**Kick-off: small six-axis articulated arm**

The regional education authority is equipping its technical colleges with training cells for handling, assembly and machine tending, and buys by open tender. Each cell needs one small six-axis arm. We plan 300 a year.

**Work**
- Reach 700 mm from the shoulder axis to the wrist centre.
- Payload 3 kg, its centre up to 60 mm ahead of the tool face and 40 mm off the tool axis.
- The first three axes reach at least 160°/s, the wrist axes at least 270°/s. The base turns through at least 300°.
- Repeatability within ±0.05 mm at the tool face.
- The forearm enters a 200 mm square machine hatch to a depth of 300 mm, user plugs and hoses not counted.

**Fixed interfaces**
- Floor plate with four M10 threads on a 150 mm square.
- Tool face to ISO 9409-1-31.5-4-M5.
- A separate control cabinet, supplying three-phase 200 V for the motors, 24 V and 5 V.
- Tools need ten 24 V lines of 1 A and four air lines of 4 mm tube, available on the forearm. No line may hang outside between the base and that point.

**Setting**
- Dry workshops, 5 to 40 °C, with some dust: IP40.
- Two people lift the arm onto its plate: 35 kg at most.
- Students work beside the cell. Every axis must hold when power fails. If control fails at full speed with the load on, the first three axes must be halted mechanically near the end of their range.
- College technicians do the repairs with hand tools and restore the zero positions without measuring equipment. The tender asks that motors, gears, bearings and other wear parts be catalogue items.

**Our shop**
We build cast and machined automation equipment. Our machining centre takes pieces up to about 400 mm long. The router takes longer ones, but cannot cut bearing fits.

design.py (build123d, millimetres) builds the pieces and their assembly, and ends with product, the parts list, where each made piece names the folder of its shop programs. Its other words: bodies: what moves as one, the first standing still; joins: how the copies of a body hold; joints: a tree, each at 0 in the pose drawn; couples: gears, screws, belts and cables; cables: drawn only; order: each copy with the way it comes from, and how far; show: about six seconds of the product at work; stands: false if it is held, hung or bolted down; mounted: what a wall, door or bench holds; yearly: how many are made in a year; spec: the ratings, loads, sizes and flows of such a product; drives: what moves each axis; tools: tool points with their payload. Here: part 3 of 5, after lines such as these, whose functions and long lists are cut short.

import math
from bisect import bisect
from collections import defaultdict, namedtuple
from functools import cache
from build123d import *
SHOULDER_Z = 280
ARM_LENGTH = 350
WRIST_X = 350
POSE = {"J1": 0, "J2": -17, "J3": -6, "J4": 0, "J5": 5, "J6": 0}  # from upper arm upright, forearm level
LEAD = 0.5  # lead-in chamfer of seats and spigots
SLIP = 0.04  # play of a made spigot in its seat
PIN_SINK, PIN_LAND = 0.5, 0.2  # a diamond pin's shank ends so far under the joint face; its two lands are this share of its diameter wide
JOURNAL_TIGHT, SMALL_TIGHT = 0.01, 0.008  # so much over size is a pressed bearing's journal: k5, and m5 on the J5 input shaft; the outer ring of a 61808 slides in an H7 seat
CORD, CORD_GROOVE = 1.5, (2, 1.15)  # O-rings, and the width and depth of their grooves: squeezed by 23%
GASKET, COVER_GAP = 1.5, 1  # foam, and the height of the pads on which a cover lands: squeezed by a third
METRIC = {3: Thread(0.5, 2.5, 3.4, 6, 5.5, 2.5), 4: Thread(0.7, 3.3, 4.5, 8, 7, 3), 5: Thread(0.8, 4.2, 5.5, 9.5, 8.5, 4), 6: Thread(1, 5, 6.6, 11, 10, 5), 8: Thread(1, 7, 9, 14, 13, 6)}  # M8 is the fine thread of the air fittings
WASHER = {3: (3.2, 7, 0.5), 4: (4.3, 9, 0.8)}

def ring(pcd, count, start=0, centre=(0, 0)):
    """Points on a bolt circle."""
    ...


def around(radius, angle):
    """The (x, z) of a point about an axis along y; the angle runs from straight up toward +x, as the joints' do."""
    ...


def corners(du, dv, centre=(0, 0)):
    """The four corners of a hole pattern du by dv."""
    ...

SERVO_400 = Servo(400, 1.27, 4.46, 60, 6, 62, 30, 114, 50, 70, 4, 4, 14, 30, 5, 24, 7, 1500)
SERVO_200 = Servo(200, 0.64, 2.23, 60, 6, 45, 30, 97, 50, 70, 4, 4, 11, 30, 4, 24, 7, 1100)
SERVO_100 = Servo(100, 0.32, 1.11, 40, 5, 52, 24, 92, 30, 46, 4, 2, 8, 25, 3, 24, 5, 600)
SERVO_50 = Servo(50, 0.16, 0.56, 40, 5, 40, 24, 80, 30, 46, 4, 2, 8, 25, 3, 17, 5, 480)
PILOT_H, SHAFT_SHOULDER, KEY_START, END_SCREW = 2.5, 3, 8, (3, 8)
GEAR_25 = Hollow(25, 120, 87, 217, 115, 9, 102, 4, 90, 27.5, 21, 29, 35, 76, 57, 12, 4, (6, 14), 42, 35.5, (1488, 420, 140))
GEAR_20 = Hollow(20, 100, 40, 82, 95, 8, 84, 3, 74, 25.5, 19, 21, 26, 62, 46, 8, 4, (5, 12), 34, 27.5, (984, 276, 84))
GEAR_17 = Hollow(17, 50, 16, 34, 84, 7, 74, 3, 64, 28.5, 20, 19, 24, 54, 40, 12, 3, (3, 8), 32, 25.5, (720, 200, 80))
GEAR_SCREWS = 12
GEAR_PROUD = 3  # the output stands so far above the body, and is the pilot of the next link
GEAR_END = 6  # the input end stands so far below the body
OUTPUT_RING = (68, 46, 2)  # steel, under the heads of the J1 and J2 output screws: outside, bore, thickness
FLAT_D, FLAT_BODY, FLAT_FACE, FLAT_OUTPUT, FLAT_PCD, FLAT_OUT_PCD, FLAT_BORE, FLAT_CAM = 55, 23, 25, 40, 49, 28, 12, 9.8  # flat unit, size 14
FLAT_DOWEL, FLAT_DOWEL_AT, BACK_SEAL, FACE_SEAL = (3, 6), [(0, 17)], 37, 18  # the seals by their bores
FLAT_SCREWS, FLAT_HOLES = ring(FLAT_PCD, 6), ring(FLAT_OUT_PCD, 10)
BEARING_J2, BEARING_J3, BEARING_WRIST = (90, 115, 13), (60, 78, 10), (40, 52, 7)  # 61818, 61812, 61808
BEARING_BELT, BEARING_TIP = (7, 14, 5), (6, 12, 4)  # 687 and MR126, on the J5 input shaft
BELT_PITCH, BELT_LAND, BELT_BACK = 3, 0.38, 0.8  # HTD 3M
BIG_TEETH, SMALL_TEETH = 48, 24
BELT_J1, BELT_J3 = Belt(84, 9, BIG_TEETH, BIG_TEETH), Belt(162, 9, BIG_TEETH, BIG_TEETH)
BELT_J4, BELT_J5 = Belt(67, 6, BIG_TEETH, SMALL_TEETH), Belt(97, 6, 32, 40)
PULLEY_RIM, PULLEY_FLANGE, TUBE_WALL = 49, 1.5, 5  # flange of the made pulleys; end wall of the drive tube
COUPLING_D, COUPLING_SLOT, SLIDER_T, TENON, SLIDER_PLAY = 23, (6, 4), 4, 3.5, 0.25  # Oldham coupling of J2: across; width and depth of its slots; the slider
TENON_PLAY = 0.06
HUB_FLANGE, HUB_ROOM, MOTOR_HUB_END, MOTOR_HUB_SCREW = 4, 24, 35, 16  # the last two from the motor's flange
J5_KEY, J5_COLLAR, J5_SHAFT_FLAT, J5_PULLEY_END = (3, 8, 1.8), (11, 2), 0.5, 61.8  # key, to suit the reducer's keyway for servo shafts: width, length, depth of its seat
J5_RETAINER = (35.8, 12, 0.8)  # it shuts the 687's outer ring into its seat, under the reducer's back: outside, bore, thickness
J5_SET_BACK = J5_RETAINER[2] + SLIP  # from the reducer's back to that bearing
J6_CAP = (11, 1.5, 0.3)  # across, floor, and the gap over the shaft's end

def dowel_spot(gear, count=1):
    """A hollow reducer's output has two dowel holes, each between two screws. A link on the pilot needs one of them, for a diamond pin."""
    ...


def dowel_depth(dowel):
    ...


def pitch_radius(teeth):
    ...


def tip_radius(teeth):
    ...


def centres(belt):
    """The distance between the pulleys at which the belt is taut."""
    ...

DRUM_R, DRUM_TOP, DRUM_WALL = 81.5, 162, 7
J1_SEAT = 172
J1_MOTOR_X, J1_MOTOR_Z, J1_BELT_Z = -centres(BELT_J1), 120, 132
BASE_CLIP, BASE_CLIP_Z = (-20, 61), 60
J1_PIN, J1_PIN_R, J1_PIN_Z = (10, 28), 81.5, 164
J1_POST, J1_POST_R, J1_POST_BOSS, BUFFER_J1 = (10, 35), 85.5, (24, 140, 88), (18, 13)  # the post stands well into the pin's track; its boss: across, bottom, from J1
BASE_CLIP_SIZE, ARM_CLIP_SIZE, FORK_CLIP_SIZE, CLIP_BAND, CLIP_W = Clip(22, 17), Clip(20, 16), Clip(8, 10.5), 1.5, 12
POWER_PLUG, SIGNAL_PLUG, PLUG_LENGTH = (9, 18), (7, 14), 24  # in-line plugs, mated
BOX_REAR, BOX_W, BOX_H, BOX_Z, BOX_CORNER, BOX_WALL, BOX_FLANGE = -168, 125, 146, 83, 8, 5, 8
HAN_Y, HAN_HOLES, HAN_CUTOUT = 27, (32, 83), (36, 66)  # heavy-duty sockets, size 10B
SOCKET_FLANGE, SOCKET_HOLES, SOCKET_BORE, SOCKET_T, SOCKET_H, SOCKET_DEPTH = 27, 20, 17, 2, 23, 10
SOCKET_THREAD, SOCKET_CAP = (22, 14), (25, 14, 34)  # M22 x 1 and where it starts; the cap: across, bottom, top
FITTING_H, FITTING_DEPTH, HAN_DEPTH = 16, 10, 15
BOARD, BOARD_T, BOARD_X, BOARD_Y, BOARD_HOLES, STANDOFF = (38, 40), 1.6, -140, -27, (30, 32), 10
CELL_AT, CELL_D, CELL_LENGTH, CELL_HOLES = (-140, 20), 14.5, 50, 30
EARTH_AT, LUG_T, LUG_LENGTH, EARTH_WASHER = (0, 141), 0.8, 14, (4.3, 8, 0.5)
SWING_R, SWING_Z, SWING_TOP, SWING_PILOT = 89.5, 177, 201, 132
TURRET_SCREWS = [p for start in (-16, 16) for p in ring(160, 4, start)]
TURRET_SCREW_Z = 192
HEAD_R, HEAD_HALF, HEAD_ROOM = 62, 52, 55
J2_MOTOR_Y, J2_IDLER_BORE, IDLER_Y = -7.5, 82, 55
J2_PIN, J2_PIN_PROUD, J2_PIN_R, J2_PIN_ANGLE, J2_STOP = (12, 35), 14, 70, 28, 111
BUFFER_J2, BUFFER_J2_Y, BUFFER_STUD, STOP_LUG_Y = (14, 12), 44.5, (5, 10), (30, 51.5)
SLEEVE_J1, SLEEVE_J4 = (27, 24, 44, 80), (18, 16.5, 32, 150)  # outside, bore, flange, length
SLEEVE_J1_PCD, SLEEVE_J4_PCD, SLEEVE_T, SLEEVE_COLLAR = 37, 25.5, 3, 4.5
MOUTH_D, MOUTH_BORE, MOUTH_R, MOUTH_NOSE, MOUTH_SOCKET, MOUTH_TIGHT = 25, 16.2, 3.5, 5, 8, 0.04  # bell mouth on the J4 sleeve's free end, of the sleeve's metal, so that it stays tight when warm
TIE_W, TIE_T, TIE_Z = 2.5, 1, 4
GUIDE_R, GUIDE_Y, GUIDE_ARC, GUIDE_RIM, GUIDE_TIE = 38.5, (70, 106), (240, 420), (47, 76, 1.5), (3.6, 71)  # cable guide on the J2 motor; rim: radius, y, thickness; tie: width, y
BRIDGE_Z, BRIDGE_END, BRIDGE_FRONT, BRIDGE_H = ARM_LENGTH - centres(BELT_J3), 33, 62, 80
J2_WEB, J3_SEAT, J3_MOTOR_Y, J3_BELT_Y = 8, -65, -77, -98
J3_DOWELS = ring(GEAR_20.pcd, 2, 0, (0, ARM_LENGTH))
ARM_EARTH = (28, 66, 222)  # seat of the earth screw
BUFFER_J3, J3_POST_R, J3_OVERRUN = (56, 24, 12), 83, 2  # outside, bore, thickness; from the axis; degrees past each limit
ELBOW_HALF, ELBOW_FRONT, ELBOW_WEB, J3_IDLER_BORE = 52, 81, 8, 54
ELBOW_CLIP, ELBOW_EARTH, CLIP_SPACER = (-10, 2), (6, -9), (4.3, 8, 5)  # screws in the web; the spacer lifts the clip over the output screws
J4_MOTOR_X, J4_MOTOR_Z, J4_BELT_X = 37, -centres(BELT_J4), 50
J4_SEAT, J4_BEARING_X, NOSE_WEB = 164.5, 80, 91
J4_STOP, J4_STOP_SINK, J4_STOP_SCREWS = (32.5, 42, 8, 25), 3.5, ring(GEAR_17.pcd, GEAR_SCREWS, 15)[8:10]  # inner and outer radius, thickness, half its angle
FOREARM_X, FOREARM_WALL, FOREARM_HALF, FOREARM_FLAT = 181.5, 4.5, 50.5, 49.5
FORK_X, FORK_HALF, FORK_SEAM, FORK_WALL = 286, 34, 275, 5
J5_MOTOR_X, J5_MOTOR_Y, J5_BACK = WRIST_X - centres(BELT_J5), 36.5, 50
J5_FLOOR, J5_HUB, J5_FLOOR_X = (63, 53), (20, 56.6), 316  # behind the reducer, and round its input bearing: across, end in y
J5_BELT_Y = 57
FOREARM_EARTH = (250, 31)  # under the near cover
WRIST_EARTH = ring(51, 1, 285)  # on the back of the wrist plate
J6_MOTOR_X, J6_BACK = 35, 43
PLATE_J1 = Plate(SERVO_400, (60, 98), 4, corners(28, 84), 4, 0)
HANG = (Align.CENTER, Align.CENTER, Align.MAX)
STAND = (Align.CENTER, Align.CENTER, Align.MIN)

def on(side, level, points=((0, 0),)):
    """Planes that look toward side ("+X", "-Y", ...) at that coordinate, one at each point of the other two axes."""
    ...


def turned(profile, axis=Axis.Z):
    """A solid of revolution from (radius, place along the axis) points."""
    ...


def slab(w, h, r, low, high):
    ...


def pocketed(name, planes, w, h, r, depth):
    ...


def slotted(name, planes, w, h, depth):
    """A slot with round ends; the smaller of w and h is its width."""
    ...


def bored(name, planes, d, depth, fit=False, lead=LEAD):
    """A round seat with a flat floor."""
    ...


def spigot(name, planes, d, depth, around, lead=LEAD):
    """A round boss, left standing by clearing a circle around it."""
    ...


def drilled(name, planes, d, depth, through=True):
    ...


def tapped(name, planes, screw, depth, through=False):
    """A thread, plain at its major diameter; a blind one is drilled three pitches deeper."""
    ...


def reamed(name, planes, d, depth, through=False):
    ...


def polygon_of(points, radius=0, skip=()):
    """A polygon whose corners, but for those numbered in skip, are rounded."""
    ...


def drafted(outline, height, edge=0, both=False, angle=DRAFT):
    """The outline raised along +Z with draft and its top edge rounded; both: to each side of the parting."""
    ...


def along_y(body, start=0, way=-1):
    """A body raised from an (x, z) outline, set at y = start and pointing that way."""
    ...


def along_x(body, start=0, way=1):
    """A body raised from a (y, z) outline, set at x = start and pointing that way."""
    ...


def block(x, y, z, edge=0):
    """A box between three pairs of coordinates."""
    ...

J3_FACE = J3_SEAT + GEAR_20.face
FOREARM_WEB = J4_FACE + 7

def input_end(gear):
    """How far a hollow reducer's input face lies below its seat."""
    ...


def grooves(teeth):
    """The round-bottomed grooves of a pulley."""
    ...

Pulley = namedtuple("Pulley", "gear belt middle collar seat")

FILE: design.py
PULLEY_J1 = Pulley(GEAR_25, BELT_J1, J1_BELT_Z - J1_SEAT + input_end(GEAR_25), 3, -11.5)
PULLEY_J3 = Pulley(GEAR_20, BELT_J3, J3_BELT_Y - J3_SEAT + input_end(GEAR_20), 5, -6.5)
PULLEY_J4 = Pulley(GEAR_17, BELT_J4, J4_BELT_X - J4_SEAT + input_end(GEAR_17), 3, -TUBE_WALL)


def teeth_span(pulley):
    return pulley.middle - pulley.belt.width / 2 - 0.5, pulley.middle + pulley.belt.width / 2 + 0.5


def collar_profile(pulley):
    end = pulley.gear.end / 2
    return [(end + LEAD, pulley.collar), (end, pulley.collar - LEAD), (end, 0), (pulley.gear.bore / 2, 0)]


def ring_pulley_profile(pulley):
    low, high = teeth_span(pulley)
    return [*collar_profile(pulley), (pulley.gear.bore / 2, low), (tip_radius(BIG_TEETH), low), (tip_radius(BIG_TEETH), high), (PULLEY_RIM / 2, high), (PULLEY_RIM / 2, pulley.collar)]


def drive_tube_profile():
    low, high = teeth_span(PULLEY_J4)
    journal, seat, bore = (BEARING_WRIST[0] + JOURNAL_TIGHT) / 2, J4_BEARING_X - J4_SEAT + input_end(GEAR_17), 16
    end = seat + BEARING_WRIST[2] + 2
    return [*collar_profile(PULLEY_J4), (GEAR_17.bore / 2, -TUBE_WALL), (bore, -TUBE_WALL), (bore, low), (tip_radius(BIG_TEETH), low), (tip_radius(BIG_TEETH), high), (PULLEY_RIM / 2, high),
            (PULLEY_RIM / 2, high + PULLEY_FLANGE), (journal + 1.5, high + PULLEY_FLANGE), (journal + 1.5, seat), (journal, seat), (journal, end - 1), (journal - 1, end), (journal - 1, PULLEY_J4.collar)]


def toothed(pulley, profile):
    low, high = teeth_span(pulley)
    with BuildPart() as part:
        add(turned(profile))
        extrude(grooves(BIG_TEETH).moved(Pos(0, 0, low)), high - low, dir=(0, 0, 1), mode=Mode.SUBTRACT)
        drilled("input screws", on("+Z", 0, ring(pulley.gear.end_pcd, 6)), 3.2, -pulley.seat)
    return part.part


def make_j1_pulley():
    return toothed(PULLEY_J1, ring_pulley_profile(PULLEY_J1))


def make_j3_pulley():
    return toothed(PULLEY_J3, ring_pulley_profile(PULLEY_J3))


def make_j4_drive_tube():
    return toothed(PULLEY_J4, drive_tube_profile())


def key_top(servo):
    return servo.shaft / 2 + 0.4 * servo.key


def keyway(servo, low, high):
    return block((0, key_top(servo) + 0.2), (-servo.key / 2, servo.key / 2), (low, high))


# The J2 motor and the reducer's input each run in their own bearings, so an Oldham coupling joins them, inside the input's bore.
SLIDER_AT = MOTOR_HUB_END + SLIDER_PLAY + SLIDER_T / 2  # from the motor's flange
HUB_FLOOR = SLIDER_AT + SLIDER_T / 2 + SLIDER_PLAY - (J2_MOTOR_Y + HEAD_HALF - input_end(GEAR_25))
HUB_LENGTH, HUB_PILOT = HUB_FLOOR + COUPLING_SLOT[1], GEAR_25.bore - SLIP
HUB_OUTSIDE = [(HUB_PILOT / 2 - LEAD, HUB_LENGTH), (HUB_PILOT / 2, HUB_LENGTH - LEAD), (HUB_PILOT / 2, 0), (GEAR_25.end / 2, 0), (GEAR_25.end / 2, -HUB_FLANGE)]
HUB_INSIDE = [(HUB_ROOM / 2 + 1, -HUB_FLANGE), (HUB_ROOM / 2, 1 - HUB_FLANGE), (HUB_ROOM / 2, HUB_FLOOR)]


def make_j2_hub():
    with BuildPart() as hub:
        add(turned([(0, HUB_LENGTH), *HUB_OUTSIDE, *HUB_INSIDE, (0, HUB_FLOOR)]))
        slotted("slot for the slider", on("+Z", HUB_LENGTH), HUB_PILOT + 8, COUPLING_SLOT[0], COUPLING_SLOT[1] + 0.5)
        drilled("input screws", on("+Z", 0, ring(GEAR_25.end_pcd, 6)), 3.2, HUB_FLANGE)
    return hub.part


MOTOR_HUB_OUTSIDE = [(COUPLING_D / 2 - LEAD, MOTOR_HUB_END), (COUPLING_D / 2, MOTOR_HUB_END - LEAD), (COUPLING_D / 2, SHAFT_SHOULDER)]
MOTOR_HUB_INSIDE = [(SERVO_400.shaft / 2 + 0.3, SHAFT_SHOULDER), (SERVO_400.shaft / 2, SHAFT_SHOULDER + 0.3), (SERVO_400.shaft / 2, MOTOR_HUB_END)]


def make_j2_motor_hub():
    with BuildPart() as hub:
        add(turned(MOTOR_HUB_OUTSIDE + MOTOR_HUB_INSIDE))
        add(keyway(SERVO_400, SHAFT_SHOULDER, MOTOR_HUB_END), mode=Mode.SUBTRACT)
        slotted("slot for the slider", on("+Z", MOTOR_HUB_END), COUPLING_SLOT[0], COUPLING_D + 8, COUPLING_SLOT[1])
        tapped("set screw", on("-X", -COUPLING_D / 2, [(0, MOTOR_HUB_SCREW)]), 4, (COUPLING_D - SERVO_400.shaft) / 2 + 0.5, through=True)
    return hub.part


SLIDER_END = SLIDER_T / 2 + TENON
SLIDER_RIM = [(COUPLING_D / 2 - 1, SLIDER_END), (COUPLING_D / 2, SLIDER_END - 1), (COUPLING_D / 2, 1 - SLIDER_END), (COUPLING_D / 2 - 1, -SLIDER_END)]


def make_j2_slider():
    """Its tenons cross, and slide in their slots."""
    beside = (COUPLING_SLOT[0] - TENON_PLAY) / 2 + 7
    with BuildPart() as slider:
        add(turned([(0, SLIDER_END), *SLIDER_RIM, (0, -SLIDER_END)]))
        pocketed("tenon", on("+Z", SLIDER_END, [(0, beside), (0, -beside)]), COUPLING_D + 12, 14, 5.5, TENON)
        pocketed("tenon", on("-Z", -SLIDER_END, [(beside, 0), (-beside, 0)]), 14, COUPLING_D + 12, 5.5, TENON)
    return slider.part


# The J5 input shaft runs in two bearings and carries the wave generator between them. The reducer's back is on z = 0.
J5_SHAFT_END, J5_TIP_Z, J5_SEAT_D = J5_BACK - J5_PULLEY_END, FLAT_FACE - 0.5 - BEARING_TIP[2], BEARING_BELT[0] - SLIP / 2
J5_BEARING_Z = -J5_SET_BACK - BEARING_BELT[2]  # the 687's outer face
J5_SHAFT_TIP = [(BEARING_TIP[0] / 2 - 0.3, J5_TIP_Z + BEARING_TIP[2]), ((BEARING_TIP[0] + SMALL_TIGHT) / 2, J5_TIP_Z + BEARING_TIP[2] - 0.3), ((BEARING_TIP[0] + SMALL_TIGHT) / 2, J5_TIP_Z),
                (BEARING_TIP[0] / 2 + 0.8, J5_TIP_Z), (BEARING_TIP[0] / 2 + 0.8, FLAT_CAM + J5_COLLAR[1]), (J5_COLLAR[0] / 2, FLAT_CAM + J5_COLLAR[1])]
J5_SHAFT_STEPS = [(J5_SEAT_D / 2 - 0.3, J5_SHAFT_END), (J5_SEAT_D / 2, J5_SHAFT_END + 0.3), (J5_SEAT_D / 2, J5_BEARING_Z - 0.5), ((BEARING_BELT[0] + SMALL_TIGHT) / 2, J5_BEARING_Z), ((BEARING_BELT[0] + SMALL_TIGHT) / 2, 0.2),
                  (SERVO_50.shaft / 2, 0.7), (SERVO_50.shaft / 2, FLAT_CAM), (J5_COLLAR[0] / 2, FLAT_CAM)]
J5_FLAT_X = J5_SEAT_D / 2 - J5_SHAFT_FLAT


def make_j5_input_shaft():
    with BuildPart() as shaft:
        add(turned([(0, J5_SHAFT_TIP[0][1]), *J5_SHAFT_TIP, *J5_SHAFT_STEPS[::-1], (0, J5_SHAFT_END)]))
        slotted("key seat", on("+X", SERVO_50.shaft / 2, [(0, FLAT_CAM / 2)]), J5_KEY[0], J5_KEY[1], J5_KEY[2])
        slotted("flat for the set screw", on("+X", J5_SEAT_D / 2, [(0, J5_SHAFT_END + 2.5)]), 12, 4, J5_SHAFT_FLAT)
    return shaft.part


# The J5 pulley reaches back over the bearing's hub, so that the belt pulls close to the bearing. Its nose, on z = 0, holds the inner ring.
# It has no flange: the motor's pulley guides the belt, which slides on from the side.
J5_PULLEY_TOP, J5_PULLEY_WEB, J5_PULLEY_NOSE = J5_BEARING_Z - J5_SHAFT_END, J5_HUB[1] + 0.5 - J5_BACK + J5_BEARING_Z, BEARING_BELT[0] + 2.2
J5_TEETH = [J5_BELT_Y - J5_BACK + J5_BEARING_Z - BELT_J5.width / 2 - 0.5, J5_PULLEY_TOP]
J5_PULLEY_RIM = [(tip_radius(BELT_J5.driven), z) for z in J5_TEETH]

J5_PULLEY_SCREW = (J5_PULLEY_WEB + J5_PULLEY_TOP) / 2


def make_j5_pulley():
    (low, high), tip, cup = J5_TEETH, tip_radius(BELT_J5.driven), J5_HUB[0] + 2
    with BuildPart() as pulley:
        add(turned([(0, low), *J5_PULLEY_RIM, (0, J5_PULLEY_TOP)]))
        extrude(grooves(BELT_J5.driven).moved(Pos(0, 0, low)), high - low, dir=(0, 0, 1), mode=Mode.SUBTRACT)
        bored("cup", on("-Z", low), cup, -low, lead=0)
        spigot("nose", on("-Z", 0), J5_PULLEY_NOSE, J5_PULLEY_WEB, cup, lead=0)
        reamed("bore", on("-Z", 0), BEARING_BELT[0], J5_PULLEY_TOP, through=True)
        tapped("set screw", on("+X", tip, [(0, J5_PULLEY_SCREW)]), 3, tip - J5_FLAT_X, through=True)
    return pulley.part


def make_j5_retainer():
    outside, bore, thick = J5_RETAINER
    with BuildPart() as plate:
        with BuildSketch():
            Circle(outside / 2)
            Circle(bore / 2, mode=Mode.SUBTRACT)
        extrude(amount=thick)
    return plate.part


J6_CAP_DEPTH = J6_MOTOR_X + SERVO_50.shaft_length + J6_CAP[2] - J6_BACK - FLAT_CAM
J6_CAP_H, J6_CAP_BORE = J6_CAP_DEPTH + J6_CAP[1], SERVO_50.shaft + 0.1


def make_j6_shaft_cap():
    """The end screw draws it against the wave generator, and that against the shaft's shoulder."""
    hole = METRIC[END_SCREW[0]].clear / 2
    with BuildPart() as cap:
        add(turned([(J6_CAP_BORE / 2, 0), (J6_CAP[0] / 2, 0), (J6_CAP[0] / 2, J6_CAP_H), (hole, J6_CAP_H), (hole, J6_CAP_DEPTH), (J6_CAP_BORE / 2, J6_CAP_DEPTH)]))
    return cap.part


def guide_sector(radius):
    with BuildSketch() as sector:
        with BuildLine():
            ends = [around(radius, angle) for angle in GUIDE_ARC]
            ThreePointArc(ends[0], around(radius, sum(GUIDE_ARC) / 2), ends[1])
            Polyline(ends[1], (0, 0), ends[0])
        make_face()
    return sector.face()


def make_j2_cable_guide():
    """A smooth drum over the J2 motor's brake and encoder, keyed on the square brake. The harness winds on it."""
    (start, end), (rim, rim_y, rim_t) = GUIDE_Y, GUIDE_RIM
    with BuildPart() as guide:
        add(along_y(drafted(guide_sector(GUIDE_R), end - start, angle=0), start, 1))
        add(along_y(drafted(guide_sector(rim), rim_t, angle=0), rim_y, 1))
        add(along_y(drafted(servo_outline(SERVO_400, 0.2), end - start, angle=0), start, 1), mode=Mode.SUBTRACT)
    return guide.part


SLEEVE_TOP = SLEEVE_T + SLEEVE_COLLAR


def sleeve_profile(size):
    """From the collar's mouth down the outside to the far mouth; both mouths are chamfered, and keep a land."""
    outside, bore, flange, length = size
    far = min(LEAD, (outside - bore) / 2 - 0.55)
    return [(bore / 2, SLEEVE_TOP - LEAD), (bore / 2 + LEAD, SLEEVE_TOP), (outside / 2, SLEEVE_TOP), (outside / 2, SLEEVE_T), (flange / 2, SLEEVE_T), (flange / 2, 0), (outside / 2, 0),
            (outside / 2, 0.3 - length), (outside / 2 - 0.3, -length), (bore / 2 + far, -length), (bore / 2, far - length)]


def cable_sleeve(size, screws):
    """It keeps the harness off the turning input shaft. The harness is tied to the half collar, so that its twist stays in the sleeve."""
    outside = size[0]
    with BuildPart() as sleeve:
        add(turned(sleeve_profile(size)))
        pocketed("open side of the collar", on("+Z", SLEEVE_TOP, [(-outside / 2, 0)]), outside, outside + 14, 5.5, SLEEVE_COLLAR)
        drilled("screws", on("+Z", SLEEVE_T, screws), METRIC[3].clear, SLEEVE_T)
    return sleeve.part


def make_j1_sleeve():
    return cable_sleeve(SLEEVE_J1, ring(SLEEVE_J1_PCD, 3, 45))


def make_j4_sleeve():
    return cable_sleeve(SLEEVE_J4, ring(SLEEVE_J4_PCD, 2, 105))


MOUTH_SEAT = (SLEEVE_J4[0] - MOUTH_TIGHT) / 2
MOUTH_INSIDE = [(MOUTH_SEAT + LEAD, MOUTH_SOCKET), (MOUTH_SEAT, MOUTH_SOCKET - LEAD), (MOUTH_SEAT, 0), (MOUTH_BORE / 2, 0)]


def make_j4_mouth():
    """It is pressed onto the sleeve, whose end is on z = 0. Its bore is the narrower, so the leads never touch the sleeve's edge."""
    with BuildPart() as mouth:
        add(turned([*MOUTH_INSIDE, (MOUTH_BORE / 2, -MOUTH_NOSE), (MOUTH_D / 2 - 0.3, -MOUTH_NOSE), (MOUTH_D / 2, 0.3 - MOUTH_NOSE), (MOUTH_D / 2, MOUTH_SOCKET)]))
        fillet(mouth.edges().filter_by(GeomType.CIRCLE).group_by(Axis.Z)[0].sort_by(SortBy.RADIUS)[0], MOUTH_R)
    return mouth.part


# ================================================================ bought parts
def servo_outline(servo, play=0):
    """The square body, its corners relieved for the flange screws."""
    with BuildSketch() as outline:
        Rectangle(servo.frame + 2 * play, servo.frame + 2 * play)
        with Locations(*corners(*[servo.pcd / math.sqrt(2) + 12] * 2)):
            RectangleRounded(20 - 2 * play, 20 - 2 * play, 3.9 - play, mode=Mode.SUBTRACT)
    return outline.face()


def plug_spots(servo):
    """Middles of the power plug and the encoder plug, in the servo's frame: flange on z = 0, shaft along +z, plugs toward +x."""
    x = servo.frame / 2 + servo.plug / 2
    return Vector(x, 0, 5 - servo.stator), Vector(x, 0, (-servo.length - servo.stator - servo.brake) / 2)


def make_servo_stator(servo):
    plug = plug_spots(servo)[0]
    with BuildPart() as stator:
        with BuildSketch():
            Rectangle(servo.frame, servo.frame)
            Circle(servo.pcd / 2 + 4.5, mode=Mode.INTERSECT)
            with Locations(*ring(servo.pcd, servo.holes, 45)):
                Circle(METRIC[servo.screw].clear / 2, mode=Mode.SUBTRACT)
        extrude(amount=-servo.flange)
        extrude(servo_outline(servo).moved(Pos(0, 0, -servo.stator)), servo.stator - servo.flange, dir=(0, 0, 1))
        add(turned([(0, 0), (servo.pilot / 2, 0), (servo.pilot / 2, PILOT_H - 0.4), (servo.pilot / 2 - 0.4, PILOT_H), (0, PILOT_H)]))
        with Locations(plug):
            Box(servo.plug, 2 * servo.plug, 10)
        with Locations((0, 0, -servo.flange - 2)):
            Cylinder(0.26 * servo.frame + 0.5, servo.stator, align=HANG, mode=Mode.SUBTRACT)
        Cylinder(servo.shaft / 2 + 1.03, 20, mode=Mode.SUBTRACT)
    return stator.part


def make_servo_rotor(servo):
    drum, disc, tail = 0.26 * servo.frame, 0.3 * servo.frame, servo.shaft / 2 - 1
    with BuildPart() as rotor:
        add(turned([(0, servo.shaft_length), (servo.shaft / 2 - LEAD, servo.shaft_length), (servo.shaft / 2, servo.shaft_length - LEAD), (servo.shaft / 2, SHAFT_SHOULDER), (servo.shaft / 2 + 1, SHAFT_SHOULDER),
                    (servo.shaft / 2 + 1, -servo.flange - 2.2), (drum, -servo.flange - 2.2), (drum, 5 - servo.stator), (tail, 5 - servo.stator), (tail, -servo.stator - 2), (disc, -servo.stator - 2), (disc, -servo.stator - 5), (tail, -servo.stator - 5), (tail, 5 - servo.length), (0, 5 - servo.length)]))
        add(block((0, key_top(servo)), (-servo.key / 2, servo.key / 2), (KEY_START, servo.key_end)))
        if servo == SERVO_50:
            with Locations((0, 0, servo.shaft_length)):
                Hole(END_SCREW[0] / 2, END_SCREW[1])
    return rotor.part


def make_servo_brake(servo):
    with BuildPart() as brake:
        extrude(servo_outline(servo).moved(Pos(0, 0, -servo.stator)), servo.brake, dir=(0, 0, -1))
        with Locations((0, 0, -servo.stator)):
            Cylinder(0.3 * servo.frame + 0.5, 5.2, align=HANG, mode=Mode.SUBTRACT)
            Cylinder(servo.shaft / 2 - 0.97, servo.brake, align=HANG, mode=Mode.SUBTRACT)
    return brake.part


def make_servo_encoder(servo):
    top, radius, plug = -servo.stator - servo.brake, min(24, servo.pcd / 2 - 4), plug_spots(servo)[1]
    with BuildPart() as encoder:
        add(turned([(0, 4 - servo.length), (servo.shaft / 2 - 0.5, 4 - servo.length), (servo.shaft / 2 - 0.5, top), (radius, top), (radius, 1.5 - servo.length), (radius - 1.5, -servo.length), (0, -servo.length)]))
        add(block((radius - 3, servo.frame / 2 + servo.plug), (-servo.plug, servo.plug), (plug.Z - 4, plug.Z + 4)))
    return encoder.part


def make_gear_housing(gear):
    """A hollow strain wave unit: its flange seats on z = 0, the output looks up."""
    body, top = gear.body / 2, gear.face - GEAR_PROUD
    with BuildPart() as case:
        add(turned([(gear.shaft / 2 + 0.05, -gear.depth), (body - 0.8, -gear.depth), (body, 0.8 - gear.depth), (body, 0), (gear.flange / 2, 0), (gear.flange / 2, gear.thick), (body, gear.thick), (body, top - 0.8), (body - 0.8, top),
                    (gear.output / 2 + 0.05, top), (gear.output / 2 + 0.05, 2), (gear.shaft / 2 + 0.05, 2)]))
        with Locations(*[(x, y, gear.thick) for x, y in ring(gear.pcd, GEAR_SCREWS, 15)]):
            Hole(METRIC[gear.screw].clear / 2, gear.thick)
        if gear == GEAR_20:
            with Locations(*[(x, z - ARM_LENGTH, gear.thick) for x, z in J3_DOWELS]):
                Hole(2, gear.thick)
    return case.part


def output_thread(gear):
    return 2 * gear.out_screw + 1


def make_gear_output(gear):
    with BuildPart() as disc:
        add(turned([(gear.shaft / 2 + 0.45, 2.2), (gear.output / 2, 2.2), (gear.output / 2, gear.face - LEAD), (gear.output / 2 - LEAD, gear.face), (gear.shaft / 2 + 0.45, gear.face)]))
        with Locations(*[(x, y, gear.face) for x, y in ring(gear.out_pcd, gear.out_count)]):
            Hole(gear.out_screw / 2, output_thread(gear))
        with Locations(*[(x, y, gear.face) for x, y in dowel_spot(gear, 2)]):
            Hole(gear.dowel[0] / 2, dowel_depth(gear.dowel))
    return disc.part


def make_gear_input(gear):
    low = -input_end(gear)
    with BuildPart() as shaft:
        add(turned([(gear.bore / 2, low), (gear.end / 2 - 0.3, low), (gear.end / 2, low + 0.3), (gear.end / 2, -gear.depth - 0.2), (gear.shaft / 2, -gear.depth - 0.2), (gear.shaft / 2, gear.face - 1), (gear.bore / 2, gear.face - 1)]))
        with Locations(*[(x, y, low) for x, y in ring(gear.end_pcd, 6)]):
            Cylinder(1.5, GEAR_END - 0.2, align=STAND, mode=Mode.SUBTRACT)
    return shaft.part


def cord_groove(bore, level, way):
    """The groove of an O-ring in a face; way points into the metal."""
    middle, (w, depth) = (bore + CORD) / 2, CORD_GROOVE
    return turned([(middle - w / 2, level), (middle + w / 2, level), (middle + w / 2, level + way * depth), (middle - w / 2, level + way * depth)])


def make_flat_housing(tapped_holes):
    """A flat strain wave unit: its back lies on z = 0, the output looks up."""
    with BuildPart() as case:
        add(turned([(17.2, 0), (FLAT_D / 2 - LEAD, 0), (FLAT_D / 2, LEAD), (FLAT_D / 2, FLAT_BODY), (FLAT_OUTPUT / 2 + 0.05, FLAT_BODY), (FLAT_OUTPUT / 2 + 0.05, 10), (17.2, 10)]))
        add(cord_groove(BACK_SEAL, 0, 1), mode=Mode.SUBTRACT)
        with Locations(*FLAT_SCREWS):
            Cylinder(1.5 if tapped_holes else 1.6, 8 if tapped_holes else FLAT_BODY, align=STAND, mode=Mode.SUBTRACT)
    return case.part


def make_flat_output():
    with BuildPart() as disc:
        add(turned([(FLAT_BORE / 2, 10.2), (FLAT_OUTPUT / 2, 10.2), (FLAT_OUTPUT / 2, FLAT_FACE - 0.3), (FLAT_OUTPUT / 2 - 0.3, FLAT_FACE), (FLAT_BORE / 2, FLAT_FACE)]))
        add(cord_groove(FACE_SEAL, FLAT_FACE, -1), mode=Mode.SUBTRACT)
        with Locations(*[(x, y, FLAT_FACE) for x, y in FLAT_HOLES]):
            Hole(1.5, 7)
        with Locations((*FLAT_DOWEL_AT[0], FLAT_FACE)):
            Hole(FLAT_DOWEL[0] / 2, dowel_depth(FLAT_DOWEL))
    return disc.part


def make_flat_generator(hub, start):
    """The wave generator; its hub, so far across, begins at start."""
    bore = SERVO_50.shaft / 2
    with BuildPart() as cam:
        add(turned([(bore, start), (hub / 2, start), (hub / 2, 1), (9, 1), (9, 2.2), (17, 2.2), (17, FLAT_CAM), (bore, FLAT_CAM)]))
        add(keyway(SERVO_50, start, FLAT_CAM), mode=Mode.SUBTRACT)
    return cam.part


def make_bearing_ring(size, outer):
    bore, outside, width = size
    middle = (bore + outside) / 4
    r0, r1 = (middle + 0.03, outside / 2) if outer else (middle - 0.03, bore / 2)
    nick, seal = (-0.3 if outer else 0.3), (outside - bore) / (10 if outer else -10)
    return turned([(r0, 0.6), (r0 + seal, 0.6), (r0 + seal, 0), (r1 + nick, 0), (r1, 0.3), (r1, width - 0.3), (r1 + nick, width), (r0 + seal, width), (r0 + seal, width - 0.6), (r0, width - 0.6)])


def set_screw_of(teeth):
    return (4, 10) if teeth == BIG_TEETH else (3, 4)


def make_motor_pulley(belt, servo):
    """A flanged pulley without a hub, about the middle of its belt; its set screw bears on the key."""
    face, tip = belt.width + 1, tip_radius(belt.driver)
    with BuildPart() as pulley:
        with BuildSketch():
            Circle(tip)
            add(grooves(belt.driver), mode=Mode.SUBTRACT)
        extrude(amount=face / 2, both=True)
        with Locations((0, 0, face / 2 + 0.5), (0, 0, -face / 2 - 0.5)):
            Cylinder(tip + 2, 1)
        Hole(servo.shaft / 2)
        add(keyway(servo, -face, face), mode=Mode.SUBTRACT)
        Cylinder(set_screw_of(belt.driver)[0] / 2, tip + 1, rotation=(0, 90, 0), align=STAND, mode=Mode.SUBTRACT)
    return pulley.part


def belt_path(belt):
    """Radii, slant of the runs and their length; the driven pulley is at the origin, the driver on +x."""
    r1, r2 = pitch_radius(belt.driven), pitch_radius(belt.driver)
    slant = math.asin((r1 - r2) / centres(belt))
    return r1, r2, slant, centres(belt) * math.cos(slant)


def belt_point(belt, s, h):
    """The point s along the pitch line, clockwise from the top of the driven pulley, and h outside it."""
    (r1, r2, a, run), span = belt_path(belt), centres(belt)
    wrap = r2 * (math.pi - 2 * a)
    if s < run:
        return (r1 + h) * math.sin(a) + s * math.cos(a), (r1 + h) * math.cos(a) - s * math.sin(a)
    if s < run + wrap:
        t = math.pi / 2 - a - (s - run) / r2
        return span + (r2 + h) * math.cos(t), (r2 + h) * math.sin(t)
    if s < 2 * run + wrap:
        s -= run + wrap
        return span + (r2 + h) * math.sin(a) - s * math.cos(a), -(r2 + h) * math.cos(a) - s * math.sin(a)
    t = a - math.pi / 2 - (s - 2 * run - wrap) / r1
    return (r1 + h) * math.cos(t), (r1 + h) * math.sin(t)


def make_belt(belt):
    (r1, r2, a, run), span = belt_path(belt), centres(belt)
    tooth = [(-0.92, 0), (-0.5, 1.1), (0.5, 1.1), (0.92, 0)]
    inside = [belt_point(belt, (k + 0.5) * BELT_PITCH + u, -BELT_LAND - depth) for k in range(belt.teeth) for u, depth in tooth]
    (x1, y1), (x2, y2) = belt_point(belt, 0, BELT_BACK), belt_point(belt, run, BELT_BACK)
    with BuildLine() as back:
        Line((x1, y1), (x2, y2))
        ThreePointArc((x2, y2), (span + r2 + BELT_BACK, 0), (x2, -y2))
        Line((x2, -y2), (x1, -y1))
        ThreePointArc((x1, -y1), (-r1 - BELT_BACK, 0), (x1, y1))
    with BuildPart() as loop:
        extrude(Face(back.wire(), [Wire.make_polygon(inside)]), amount=belt.width / 2, both=True)
    return loop.part


@cache
def make_screw(standard, d, length):
    """The origin is the middle of the face that bears on the work; the shank points to -z."""
    tip = [(d / 2, 0.12 * d - length), (0.38 * d, -length), (0, -length)]
    cap, key = METRIC[d].head / 2, METRIC[d].key
    head, top, key = {
        "ISO4762": ([(0, d), (0.9 * cap, d), (cap, 0.9 * d), (cap, 0), (d / 2, 0)], d, key),
        "ISO7380": ([(0, 0.55 * d), (0.39 * d, 0.55 * d), (0.86 * d, 0.22 * d), (0.95 * d, 0.08 * d), (0.95 * d, 0), (d / 2, 0)], 0.55 * d, key - 0.5),
        "ISO10642": ([(0, 0), (1.12 * d, 0), (d / 2, -0.62 * d)], 0, key - 0.5),
        "ISO4026": ([(0, 0), (d / 2, 0)], 0, d / 2)}[standard]
    with BuildPart() as screw:
        add(turned(head + tip))
        with BuildSketch(Plane.XY.offset(top)):
            RegularPolygon(key / 2, 6, major_radius=False)
        extrude(amount=-(0.55 if standard == "ISO4762" else 0.42) * d, mode=Mode.SUBTRACT)
    return screw.part


def make_washer(size):
    bore, outside, thick = size
    return turned([(bore / 2, 0), (outside / 2, 0), (outside / 2, thick), (bore / 2, thick)])


def make_fitting_nut():
    with BuildPart() as nut:
        with BuildSketch():
            RegularPolygon(METRIC[8].head / 2, 6, major_radius=False, rotation=30)
            Circle(4, mode=Mode.SUBTRACT)
        extrude(amount=4)
    return nut.part


def make_tie(size):
    """A cable tie, drawn tight round a sleeve's half collar and the harness in it."""
    collar, bundle = size[0] / 2, size[1] / 2
    with BuildPart() as tie:
        with BuildSketch():
            for grow, mode in ((TIE_T, Mode.ADD), (0, Mode.SUBTRACT)):
                with BuildLine():
                    ThreePointArc((0, collar + grow), (collar + grow, 0), (0, -collar - grow))
                    ThreePointArc((0, -collar - grow), (-bundle - grow, 0), (0, collar + grow))
                make_face(mode=mode)
        extrude(amount=TIE_W)
        add(block((collar + 0.2, collar + 4), (-2.3, 2.3), (-1, TIE_W + 1), edge=0.6))  # head
    return tie.part


def make_dowel(d, length):
    return turned([(0, 0), (0.4 * d, 0), (d / 2, 0.1 * d), (d / 2, length - 0.1 * d), (0.4 * d, length), (0, length)])


def make_diamond_pin(d, length):
    """A round shank, and a head that is ground away but for two lands on the y axis. It clocks, and gives 0.1 either way along x."""
    head, land, shank = (d - SLIP) / 2, PIN_LAND * d / 2, length / 2
    with BuildPart() as pin:
        add(turned([(0, 0), (0.4 * d, 0), (d / 2, 0.1 * d), (d / 2, shank), (head, shank), (head, length - 0.1 * d), (0.4 * d, length), (0, length)]))
        with BuildSketch(Plane.XY.offset(shank)):
            Circle(d)
            Polygon((0.4 * d, 0), (land, head), (-land, head), (-0.4 * d, 0), (-land, -head), (land, -head), align=None, mode=Mode.SUBTRACT)
        extrude(amount=length - shank, mode=Mode.SUBTRACT)
    return pin.part


def make_j2_stop_pin():
    with BuildPart() as pin:
        add(make_dowel(*J2_PIN))
        Cylinder(3, 10, align=STAND, mode=Mode.SUBTRACT)  # thread for drawing it
    return pin.part


def make_j1_buffer():
    (d, high), bore = BUFFER_J1, J1_POST[0] / 2 - 0.1
    return turned([(bore, 0), (d / 2, 0), (d / 2, high - 1), (d / 2 - 1, high), (bore, high)])


def make_j2_buffer():
    (d, high), (stud, length) = BUFFER_J2, BUFFER_STUD
    return turned([(0, high), (d / 2 - 1, high), (d / 2, high - 1), (d / 2, 0), (stud / 2, 0), (stud / 2, 0.6 - length), (stud / 2 - 0.6, -length), (0, -length)])


def make_j3_buffer():
    d, bore, high = BUFFER_J3
    return make_washer((bore, d, high))


def make_key():
    with BuildPart() as key:
        with BuildSketch():
            SlotOverall(J5_KEY[1], J5_KEY[0])
        extrude(amount=J5_KEY[0])
    return key.part


def make_guide_tie():
    """A cable tie, drawn tight round the guide, the J2 motor's brake and the harness under it."""
    frame, corner = SERVO_400.frame / 2, SERVO_400.pcd / math.sqrt(8) - 4
    with BuildSketch() as held:
        with BuildLine():
            ends = [around(GUIDE_R, angle) for angle in GUIDE_ARC]
            ThreePointArc(ends[0], around(GUIDE_R, sum(GUIDE_ARC) / 2), ends[1])
            Polyline(ends[1], (36, 9), (36, -9), (frame, -corner), (corner, -frame), (7, -39.5), (-15, -40.7), (-21, -36), ends[0])
        make_face()
    with BuildPart() as tie:
        with BuildSketch():
            offset(held.sketch, TIE_T)
            add(held.sketch, mode=Mode.SUBTRACT)
        extrude(amount=GUIDE_TIE[0])
        add(block((-3, 3), (GUIDE_R + 0.2, GUIDE_R + 4.5), (-0.5, GUIDE_TIE[0] + 0.5), edge=0.6))  # head
    return tie.part


def make_plug(size):
    """A pair of in-line plugs, mated, with the latch on one narrow side; the leads run along z."""
    w, h = size
    with BuildPart() as pair:
        add(slab(w, h - 2, 0.8, 0, PLUG_LENGTH / 2 + 2))
        add(slab(w - 1.6, h - 3.6, 0.8, PLUG_LENGTH / 2 + 2, PLUG_LENGTH))
        add(block((-2, 2), (h / 2 - 2, h / 2 + 1), (PLUG_LENGTH / 2 - 3, PLUG_LENGTH - 3)))
    return pair.part


def make_socket_cap():
    d, low, top = SOCKET_CAP
    with BuildPart() as cap:
        add(turned([(SOCKET_THREAD[0] / 2, low), (d / 2 - 0.5, low), (d / 2, low + 0.5), (d / 2, top - 1), (d / 2 - 1, top), (0, top), (0, SOCKET_H), (SOCKET_THREAD[0] / 2, SOCKET_H)]))
        with Locations((0, 0, top)), PolarLocations(d / 2 + 0.3, 18):  # flutes for the fingers
            Cylinder(1, top - SOCKET_H + 2, align=HANG, mode=Mode.SUBTRACT)
    return cap.part


def make_user_socket(male):
    """The inlet on the box has pins, and takes the plug of the user's cable; the socket on the forearm has sleeves, and wears a cap."""
    thread, start = SOCKET_THREAD
    with BuildPart() as socket:
        with BuildSketch():
            RectangleRounded(SOCKET_FLANGE, SOCKET_FLANGE, 3)
            with Locations(*corners(SOCKET_HOLES, SOCKET_HOLES)):
                Circle(1.6, mode=Mode.SUBTRACT)
        extrude(amount=SOCKET_T)
        add(turned([(0, -SOCKET_DEPTH), (8, -SOCKET_DEPTH), (8, 1), (9.5, 1), (9.5, 11), (11, 11), (11, 13), (10, 13), (10, start), (thread / 2, start + 0.5), (thread / 2, SOCKET_H - 0.6), (10.2, SOCKET_H), (8.5, SOCKET_H), (8.5, SOCKET_H - 7), (0, SOCKET_H - 7)]))
        with Locations(*[(x, y, SOCKET_H - 7) for x, y in ring(11.5, 9) + ring(4.5, 3)]):
            Cylinder(0.5, 10, mode=Mode.ADD if male else Mode.SUBTRACT)
        add(block((7.5, 9), (-1, 1), (SOCKET_H - 7, SOCKET_H - 1)))  # key
    return socket.part


def make_air_fitting():
    with BuildPart() as fitting:
        add(turned([(0, -FITTING_DEPTH), (3.5, -FITTING_DEPTH), (4, 0.5 - FITTING_DEPTH), (4, 0), (4.7, 0), (4.7, FITTING_H - 3), (3.3, FITTING_H - 3), (3.3, FITTING_H - 1.5), (5, FITTING_H - 1.5), (5, FITTING_H), (0, FITTING_H)]))
        with BuildSketch():
            RegularPolygon(5, 6, major_radius=False, rotation=30)
        extrude(amount=5)
        add(turned([(0, FITTING_H), (2, FITTING_H), (2, 4), (1.3, 4), (1.3, -2), (2, -2), (2, -FITTING_DEPTH), (0, -FITTING_DEPTH)]), mode=Mode.SUBTRACT)
    return fitting.part


def make_heavy_socket(male):
    """A bulkhead housing with its insert and two locking levers. Two coding pins stand on one side of a male insert, and on the other of a female one."""
    (across, along), high = HAN_HOLES, 27
    with BuildPart() as socket:
        with BuildSketch():
            RectangleRounded(across + 11, along + 10, 4)
            with Locations(*corners(across, along)):
                Circle(METRIC[4].clear / 2, mode=Mode.SUBTRACT)
        extrude(amount=4)
        add(slab(across + 11, along - 10, 5, 4, high))
        add(slab(across + 5, along - 16, 3, high - 12, high), mode=Mode.SUBTRACT)
        add(slab(HAN_CUTOUT[0] - 2, HAN_CUTOUT[1] - 8, 3, -HAN_DEPTH, high - (12 if male else 3)))
        with Locations((0, 0, high - (8 if male else 6))), GridLocations(5, 7.5, 6, 7):
            Box(1.6, 1.6, 8) if male else Box(2, 2, 6, mode=Mode.SUBTRACT)
        with Locations(*[(13.5 if male else -13.5, y, high - 12) for y in (31.2, -31.2)]):
            Cylinder(1.8, 11, align=STAND)
        for end in (1, -1):
            for side in (1, -1):
                add(along_x(drafted(polygon_of([(end * y, z) for y, z in ((13, 13), (46, 11), (58, 18), (58, 24), (40, 41), (27, 41), (27, 35), (34, 32), (30, 26), (13, 25))], 2), 1.5, angle=0), side * (across / 2 + 5.5), side))
            add(block((-across / 2 - 6, across / 2 + 6), (end * 54, end * 57), (19, 23)))
    return socket.part


def make_clip(size):
    """A P-clip: its screw is at the origin, the harness runs along y."""
    outer = size.bore / 2 + CLIP_BAND
    with BuildPart() as clip:
        with BuildSketch(Plane.XZ):
            with Locations((-size.reach, outer)):
                Circle(outer)
            with Locations((-size.reach, 0)):
                Rectangle(size.reach + 5, CLIP_BAND, align=(Align.MIN, Align.MIN))
            with Locations((-size.reach, outer)):
                Circle(size.bore / 2, mode=Mode.SUBTRACT)
        extrude(amount=CLIP_W / 2, both=True)
        Hole(METRIC[4].clear / 2, 2 * CLIP_BAND)
    return clip.part


def make_standoff():
    with BuildPart() as post:
        with BuildSketch():
            RegularPolygon(2.75, 6, major_radius=False)
            Circle(1.5, mode=Mode.SUBTRACT)
        extrude(amount=STANDOFF)
    return post.part


CELL_Z = 6 + CELL_D / 2


def make_cell_holder():
    with BuildPart() as holder:
        add(slab(CELL_D + 3, CELL_LENGTH + 4, 1, 0, CELL_Z + 2))
        with Locations((0, 0, CELL_Z)):
            Cylinder(CELL_D / 2, CELL_LENGTH, rotation=(90, 0, 0), mode=Mode.SUBTRACT)
            Box(CELL_D, CELL_LENGTH, 4, align=STAND, mode=Mode.SUBTRACT)
        with Locations((0, CELL_HOLES / 2), (0, -CELL_HOLES / 2)):
            Cylinder(1.5, 5.3, align=STAND, mode=Mode.SUBTRACT)
    return holder.part


def make_cell():
    return turned([(0, 0), (CELL_D / 2, 0), (CELL_D / 2, CELL_LENGTH - 1.2), (2.5, CELL_LENGTH - 1.2), (2.5, CELL_LENGTH), (0, CELL_LENGTH)])


def make_earth_lug():
    with BuildPart() as lug:
        with BuildSketch():
            Circle(4)
            Rectangle(9, 4, align=(Align.MIN, Align.CENTER))
            Circle(2.15, mode=Mode.SUBTRACT)
        extrude(amount=LUG_T)
        add(block((6, LUG_LENGTH), (-2, 2), (0, 4), edge=1))
    return lug.part


def make_o_ring(bore):
    return Solid.make_torus((bore + CORD) / 2, CORD / 2)


LINK = {"base": Location(), "turret": Rot(0, 0, POSE["J1"])}
LINK["upper arm"] = LINK["turret"] * Pos(0, 0, SHOULDER_Z) * Rot(0, POSE["J2"], 0)
LINK["elbow"] = LINK["upper arm"] * Pos(0, 0, ARM_LENGTH) * Rot(0, POSE["J3"], 0)
LINK["forearm"] = LINK["elbow"] * Rot(POSE["J4"], 0, 0)
LINK["wrist"] = LINK["forearm"] * Pos(WRIST_X, 0, 0) * Rot(0, POSE["J5"], 0)
LINK["flange"] = LINK["wrist"] * Rot(POSE["J6"], 0, 0)
# joint: the link that carries it, the link that it moves, a point on its axis and its direction in the first
AXES = {"J1": ("base", "turret", (0, 0, J1_SEAT), (0, 0, 1)), "J2": ("turret", "upper arm", (0, -HEAD_HALF, SHOULDER_Z), (0, 1, 0)), "J3": ("upper arm", "elbow", (0, J3_SEAT, ARM_LENGTH), (0, 1, 0)),
        "J4": ("elbow", "forearm", (J4_SEAT, 0, 0), (1, 0, 0)), "J5": ("forearm", "wrist", (WRIST_X, FORK_HALF, 0), (0, 1, 0)), "J6": ("wrist", "flange", (J6_BACK + FLAT_FACE, 0, 0), (1, 0, 0))}
LINK |= {f"{joint} {shaft}": LINK[link] for joint, (link, *_) in AXES.items() for shaft in ("input", "rotor")}
PLACES, BODIES, JOINS = defaultdict(list), defaultdict(list), []
BODIES["base"] = []


def part_on(body, *words):
    return next(name for name in BODIES[body] if any(word in name.lower() for word in words))


def spot(body, point):
    return [round(v, 3) for v in (LINK[body] * Pos(*point)).position]


def heading(body, way):
    return [round(v, 5) for v in (LINK[body] * Pos(*Vector(way).normalized())).position - LINK[body].position]


def copies(piece, body, places=(Plane.XY,)):
    """Sets copies of a piece on a body, and gives their names."""
    names = []
    for place in places:
        PLACES[piece].append(LINK[body] * place.location)
        names.append(f"{piece}-{len(PLACES[piece])}")
    BODIES[body] += names
    return names


def put(names, body, way, travel):
    return {"put": names, "from": heading(body, way), "travel": travel}


def fit(piece, body, places, travel, way=None):
    """The step that brings copies in along the normal of their places."""
    return put(copies(piece, body, places), body, way or places[0].z_dir, travel)


def screws(piece, body, places):
    """Cap screws are class 12.9. Screws and set screws go in with medium thread locker, but for the earth screws."""
    return fit(piece, body, places, int(piece.rpartition("x")[2]) + 8)


def on_plane(plane, points, lift=0):
    return [Plane(plane.from_local_coords((x, y, lift)), x_dir=plane.x_dir, z_dir=plane.z_dir) for x, y in points]


def flipped(planes):
    return [Plane(p.origin, x_dir=p.x_dir, z_dir=-p.z_dir) for p in planes]


def pointing(plane, x_dir):
    return Plane(plane.origin, x_dir=x_dir, z_dir=plane.z_dir)


def aside(name, steps, body, way, travel):
    return [{"group": name, "steps": steps}, put(["@" + name], body, way, travel)]


def pressed(step, host):
    JOINS.extend([name, host, "press"] for name in step["put"])
    return step


def bearing(name, place, inner_body, shaft, outer_body, seat=None, held="press"):
    """A ring is held against the shoulder of the shaft or seat that is named; where none is named, it slides."""
    rings = copies(f"{name} inner ring", inner_body, [place]), copies(f"{name} outer ring", outer_body, [Plane(LINK[outer_body].inverse() * LINK[inner_body] * place.location)])
    JOINS.extend([ring[0], host, held] for ring, host in zip(rings, (shaft, seat)) if host)
    return rings[0] + rings[1]


def mesh(belt, plane):
    """The directions in which a groove of the driven and of the driving pulley meets a tooth of the belt."""
    r1, r2, slant, run = belt_path(belt)
    first = (math.ceil(run / BELT_PITCH) + 0.5) * BELT_PITCH
    turns = math.pi / 2 - slant + BELT_PITCH / 2 / r1, math.pi / 2 - slant - (first - run) / r2
    return [plane.x_dir * math.cos(t) + plane.y_dir * math.sin(t) for t in turns]


def servo_copies(servo, joint, place, key_way, rotor_body=None):
    link, name = AXES[joint][0], f"Servo {servo.watts} W"
    return [*copies(f"{name} stator", link, [place]), *copies(f"{name} rotor", rotor_body or f"{joint} rotor", [pointing(place, key_way)]), *copies(f"{name} brake", link, [place]), *copies(f"{name} encoder", link, [place])]


def motor_screws(servo, place):
    return flipped(on_plane(place, ring(servo.pcd, servo.holes, 45), -servo.flange))


def keyed_pulley(piece, body, place, belt, servo):
    d, length = set_screw_of(belt.driver)
    radial = Plane(place.origin + place.x_dir * (key_top(servo) + length), x_dir=place.z_dir, z_dir=place.x_dir)
    return [fit(piece, body, [place], 30), fit(f"Set screw M{d}x{length}", body, [radial], 20)]


def belt_drive(joint, plate, belt, pulley, way, travel):
    """The motor takes its plate and its flanged pulley aside. The belt is hung on that pulley, and slides onto the driven one from its open side; the plate is then pulled tight in its slots."""
    link, place, run, servo = AXES[joint][0], MOTORS[joint], BELTS[joint], plate.servo
    key_way = mesh(belt, run)[1]
    wheel = Plane(run.origin + run.x_dir * centres(belt), x_dir=key_way, z_dir=place.z_dir)
    steps = [{"put": servo_copies(servo, joint, place, key_way)}, fit(f"{joint} motor plate", link, [place], 35), screws(f"Screw M4x{servo.flange + plate.thick}", link, motor_screws(servo, place)), *keyed_pulley(pulley, f"{joint} rotor", wheel, belt, servo)]
    seats = on_plane(place, plate.screws, plate.thick) if place.z_dir.dot(Vector(way)) > 0 else flipped(on_plane(place, plate.screws))
    loop, straight = [{"put": copies(f"{joint} belt", link, [run]), "in_place": "wound"}], joint == "J5"
    return [*aside(f"{joint} motor", steps + loop * straight, link, way, travel), fit(f"Washer M{plate.screw}", link, seats, 10),
            screws("Screw M4x12" if plate.screw == 4 else "Screw M3x10", link, [p.offset(WASHER[plate.screw][2]) for p in seats]), *loop * (not straight)]


def hollow_gear(joint, gear, seat, output, key_way, part, seat_z, screw, more=lambda place: [], travel=70):
    """The reducer takes its pulley or hub aside, and is then set into its bore and screwed down."""
    link, moved = AXES[joint][:2]
    name, end = f"Reducer {gear.size}", pointing(seat.offset(-input_end(gear)), key_way)
    steps = [{"put": [*copies(f"{name} housing", link, [seat]), *copies(f"{name} output", moved, [output]), *copies(f"{name} input", f"{joint} input", [pointing(seat, key_way)])]},
             *more(end), *([] if joint == "J4" else [fit(part, f"{joint} input", [end], 25, -end.z_dir)]), screws(screw, f"{joint} input", flipped(on_plane(end, ring(gear.end_pcd, 6), seat_z)))]
    return [*aside(f"{joint} reducer", steps, link, seat.z_dir, travel), screws(f"Screw M{gear.screw}x16", link, on_plane(seat, [p for p in ring(gear.pcd, GEAR_SCREWS, 15) if p not in J4_STOP_SCREWS], gear.thick))]


def locating_pins(host, body, seats, anchor, size, way=None):
    """They are pressed into the host's face, and slide into its mate. The last is a diamond pin, relieved toward the anchor: the pilot's centre, or a point in line with the round pin."""
    places = [pointing(seat.offset(-size[1] / 2 - PIN_SINK), Vector(anchor) - seat.origin) for seat in seats]
    kinds = ["Dowel"] * (len(seats) - 1) + ["Diamond pin"]
    return [pressed(fit("{} {}x{}".format(kind, *size), body, [place], 20, way), host) for kind, place in zip(kinds, places)]


def output_pins(host, joint, face, points, size, way=None):
    """They clock a link on its reducer's output face. The link takes them aside, on the press, so that no pressing force passes the reducer's bearing."""
    return locating_pins(host, AXES[joint][1], flipped(on_plane(face, points)), face.origin, size, way)


def gear_pins(host, joint, gear, output, count=1, way=None):
    return output_pins(host, joint, output.offset(gear.face), dowel_spot(gear, count), gear.dowel, way)


def ringed_screws(body, web):
    """The output screws of J1 and J2: at 6 kN each, their friction holds 310 N m."""
    return [fit("Output ring", body, [web], 20), screws("Screw M4x16", body, on_plane(web, ring(GEAR_25.out_pcd, GEAR_25.out_count), OUTPUT_RING[2]))]


def clips(piece, body, places):
    return [fit(piece, body, places, 30), screws("Screw M4x8", body, [p.offset(CLIP_BAND) for p in places])]


def lug_places(link):
    """The ring terminals on a link's earth screw, one upon the other."""
    seat, ways = EARTHS[link]
    return [pointing(seat.offset(EARTH_WASHER[2] + k * LUG_T), way) for k, way in enumerate(ways)]


def earth_screw(link):
    """The seat is bare of paint, and a toothed washer bites into it."""
    lugs = lug_places(link)
    return [fit("Earth washer", link, [EARTHS[link][0]], 10), *[fit("Earth lug", link, [lug], 10) for lug in lugs], screws("Button screw M4x6" if link == "base" else "Button screw M4x8", link, [lugs[-1].offset(LUG_T)])]


def o_ring(piece, body, face, way):
    """It lies in a groove on that side of the face (1: along its normal), and is put in from the other."""
    return fit(piece, body, [face.offset(way * CORD_GROOVE[1] / 2)], 20, face.z_dir * -way)


def tie(joint, body, flange):
    names = copies(f"{joint} cable tie", body, [flange.offset(TIE_Z)])
    JOINS.append([names[0], f"{joint} sleeve-1", "tie"])
    return {"put": names, "in_place": "tied"}

def user_ports(piece, body, side, level, socket, fittings, screw):
    return [fit("Air fitting", body, on(side, level, fittings), 20), fit(piece, body, on(side, level, [socket]), 20), screws(screw, body, [p.offset(SOCKET_T) for p in on(side, level, corners(SOCKET_HOLES, SOCKET_HOLES, socket))])]


def covers(name, body, level, seat, points, screw, up):
    """A gasket, a cover and their screws on each side; up is the link's direction that stays the same on both."""
    steps = []
    for way in (-1, 1):
        face = Plane((0, way * level, 0), x_dir=(-way, 0, 0) if up == "z" else (1, 0, 0), z_dir=(0, way, 0))
        steps += [fit(f"{name} gasket", body, [face], 20), fit(f"{name} cover", body, [face.offset(COVER_GAP)], 30), screws(screw, body, on_plane(face, points, COVER_GAP + seat))]
    return steps


MOTORS = {"J1": on("+Z", J1_MOTOR_Z, [(J1_MOTOR_X, 0)])[0], "J2": on("-Y", J2_MOTOR_Y, [(0, SHOULDER_Z)])[0], "J3": on("-Y", J3_MOTOR_Y, [(0, BRIDGE_Z)])[0],
          "J4": pointing(on("+X", J4_MOTOR_X, [(0, J4_MOTOR_Z)])[0], (0, 0, 1)), "J5": pointing(on("+Y", J5_MOTOR_Y, [(J5_MOTOR_X, 0)])[0], (-1, 0, 0)), "J6": pointing(on("+X", J6_MOTOR_X)[0], (0, -1, 0))}
SERVOS = {"J1": SERVO_400, "J2": SERVO_400, "J3": SERVO_200, "J4": SERVO_100, "J5": SERVO_100, "J6": SERVO_50}
BELTS = {"J1": pointing(on("+Z", J1_BELT_Z)[0], (-1, 0, 0)), "J3": pointing(on("+Y", J3_BELT_Y, [(0, ARM_LENGTH)])[0], (0, 0, -1)),
         "J4": pointing(on("+X", J4_BELT_X)[0], (0, 0, -1)), "J5": pointing(on("+Y", J5_BELT_Y, [(WRIST_X, 0)])[0], (-1, 0, 0))}
X, Y, Z = Vector(1, 0, 0), Vector(0, 1, 0), Vector(0, 0, 1)
PLUG_X = {"arm encoder": 14, "arm power": 5, "user": -4, "wrist encoder": -12, "wrist power": -21}  # in the support cheek; each pair has a coding of its own
BOX_PLUG_Y = -40
ELBOW_WEB_Y, SLEEVE_END = J3_FACE + ELBOW_WEB, FOREARM_WEB - SLEEVE_J4[3]
# link: the seat of its earth screw, and the ways in which the terminals of the wire that comes and of the one that goes on point
EARTHS = {"base": (on("+X", BOX_REAR, [EARTH_AT])[0], [Y, -Z]), "upper arm": (on("+Y", ARM_EARTH[1], [ARM_EARTH[::2]])[0], [-Z, (-0.5, 0, 1)]),
          "elbow": (on("+Y", ELBOW_WEB_Y, [ELBOW_EARTH])[0], [-X]), "forearm": (on("-Y", -FOREARM_HALF, [FOREARM_EARTH])[0], [(-1, 0, -0.5), (1, 0, -0.2)]), "wrist": (on("-X", J6_MOTOR_X, WRIST_EARTH)[0], [-Y])}


def build_base():
    seat = on("+Z", J1_SEAT)[0]
    return [
        {"put": copies("Base", "base")},
        *hollow_gear("J1", GEAR_25, seat, seat, mesh(BELT_J1, BELTS["J1"])[0], "J1 pulley", PULLEY_J1.seat, "Screw M3x16"),
        *belt_drive("J1", PLATE_J1, BELT_J1, "Pulley 48 teeth bore 14", -Z, 160),
        *clips("Harness clip", "base", [pointing(on("-Z", BASE_CLIP_Z, [BASE_CLIP])[0], Y)]),
        pressed(fit("J1 stop post", "base", on("+Z", J1_POST_BOSS[1], [(-J1_POST_R, 0)]), 40), "Base-1"),
        pressed(fit("J1 buffer", "base", on("+Z", DRUM_TOP, [(-J1_POST_R, 0)]), 20), "J1 stop post-1"),
        *aside("swing plate", [{"put": copies("Swing plate", "turret")}, *gear_pins("Swing plate-1", "J1", GEAR_25, seat, way=Z),
                               pressed(fit("J1 stop pin", "turret", on("+Z", J1_PIN_Z, [(J1_PIN_R, 0)]), 30), "Swing plate-1")], "turret", Z, 40),
        *ringed_screws("turret", on("+Z", SWING_TOP)[0]),
        fit("J1 sleeve", "turret", on("+Z", SWING_TOP), 90),
        screws("Screw M3x10", "turret", on("+Z", SWING_TOP + SLEEVE_T, ring(SLEEVE_J1_PCD, 3, 45))),
        tie("J1", "turret", on("+Z", SWING_TOP)[0]),
        fit("Turret", "turret", [Plane.XY], 40),
        screws("Screw M5x14", "turret", on("+Z", TURRET_SCREW_Z, TURRET_SCREWS))]


def j2_motor():
    motor, feed = MOTORS["J2"], "J2 input"
    radial = Plane(motor.offset(MOTOR_HUB_SCREW).origin - X * (SERVO_400.shaft / 2 + 4), x_dir=Y, z_dir=-X)
    return [{"put": servo_copies(SERVO_400, "J2", motor, X, feed)}, fit("J2 motor hub", feed, [motor], 35), screws("Set screw M4x4", feed, [radial]), fit("J2 slider", feed, [motor.offset(SLIDER_AT)], 10)]
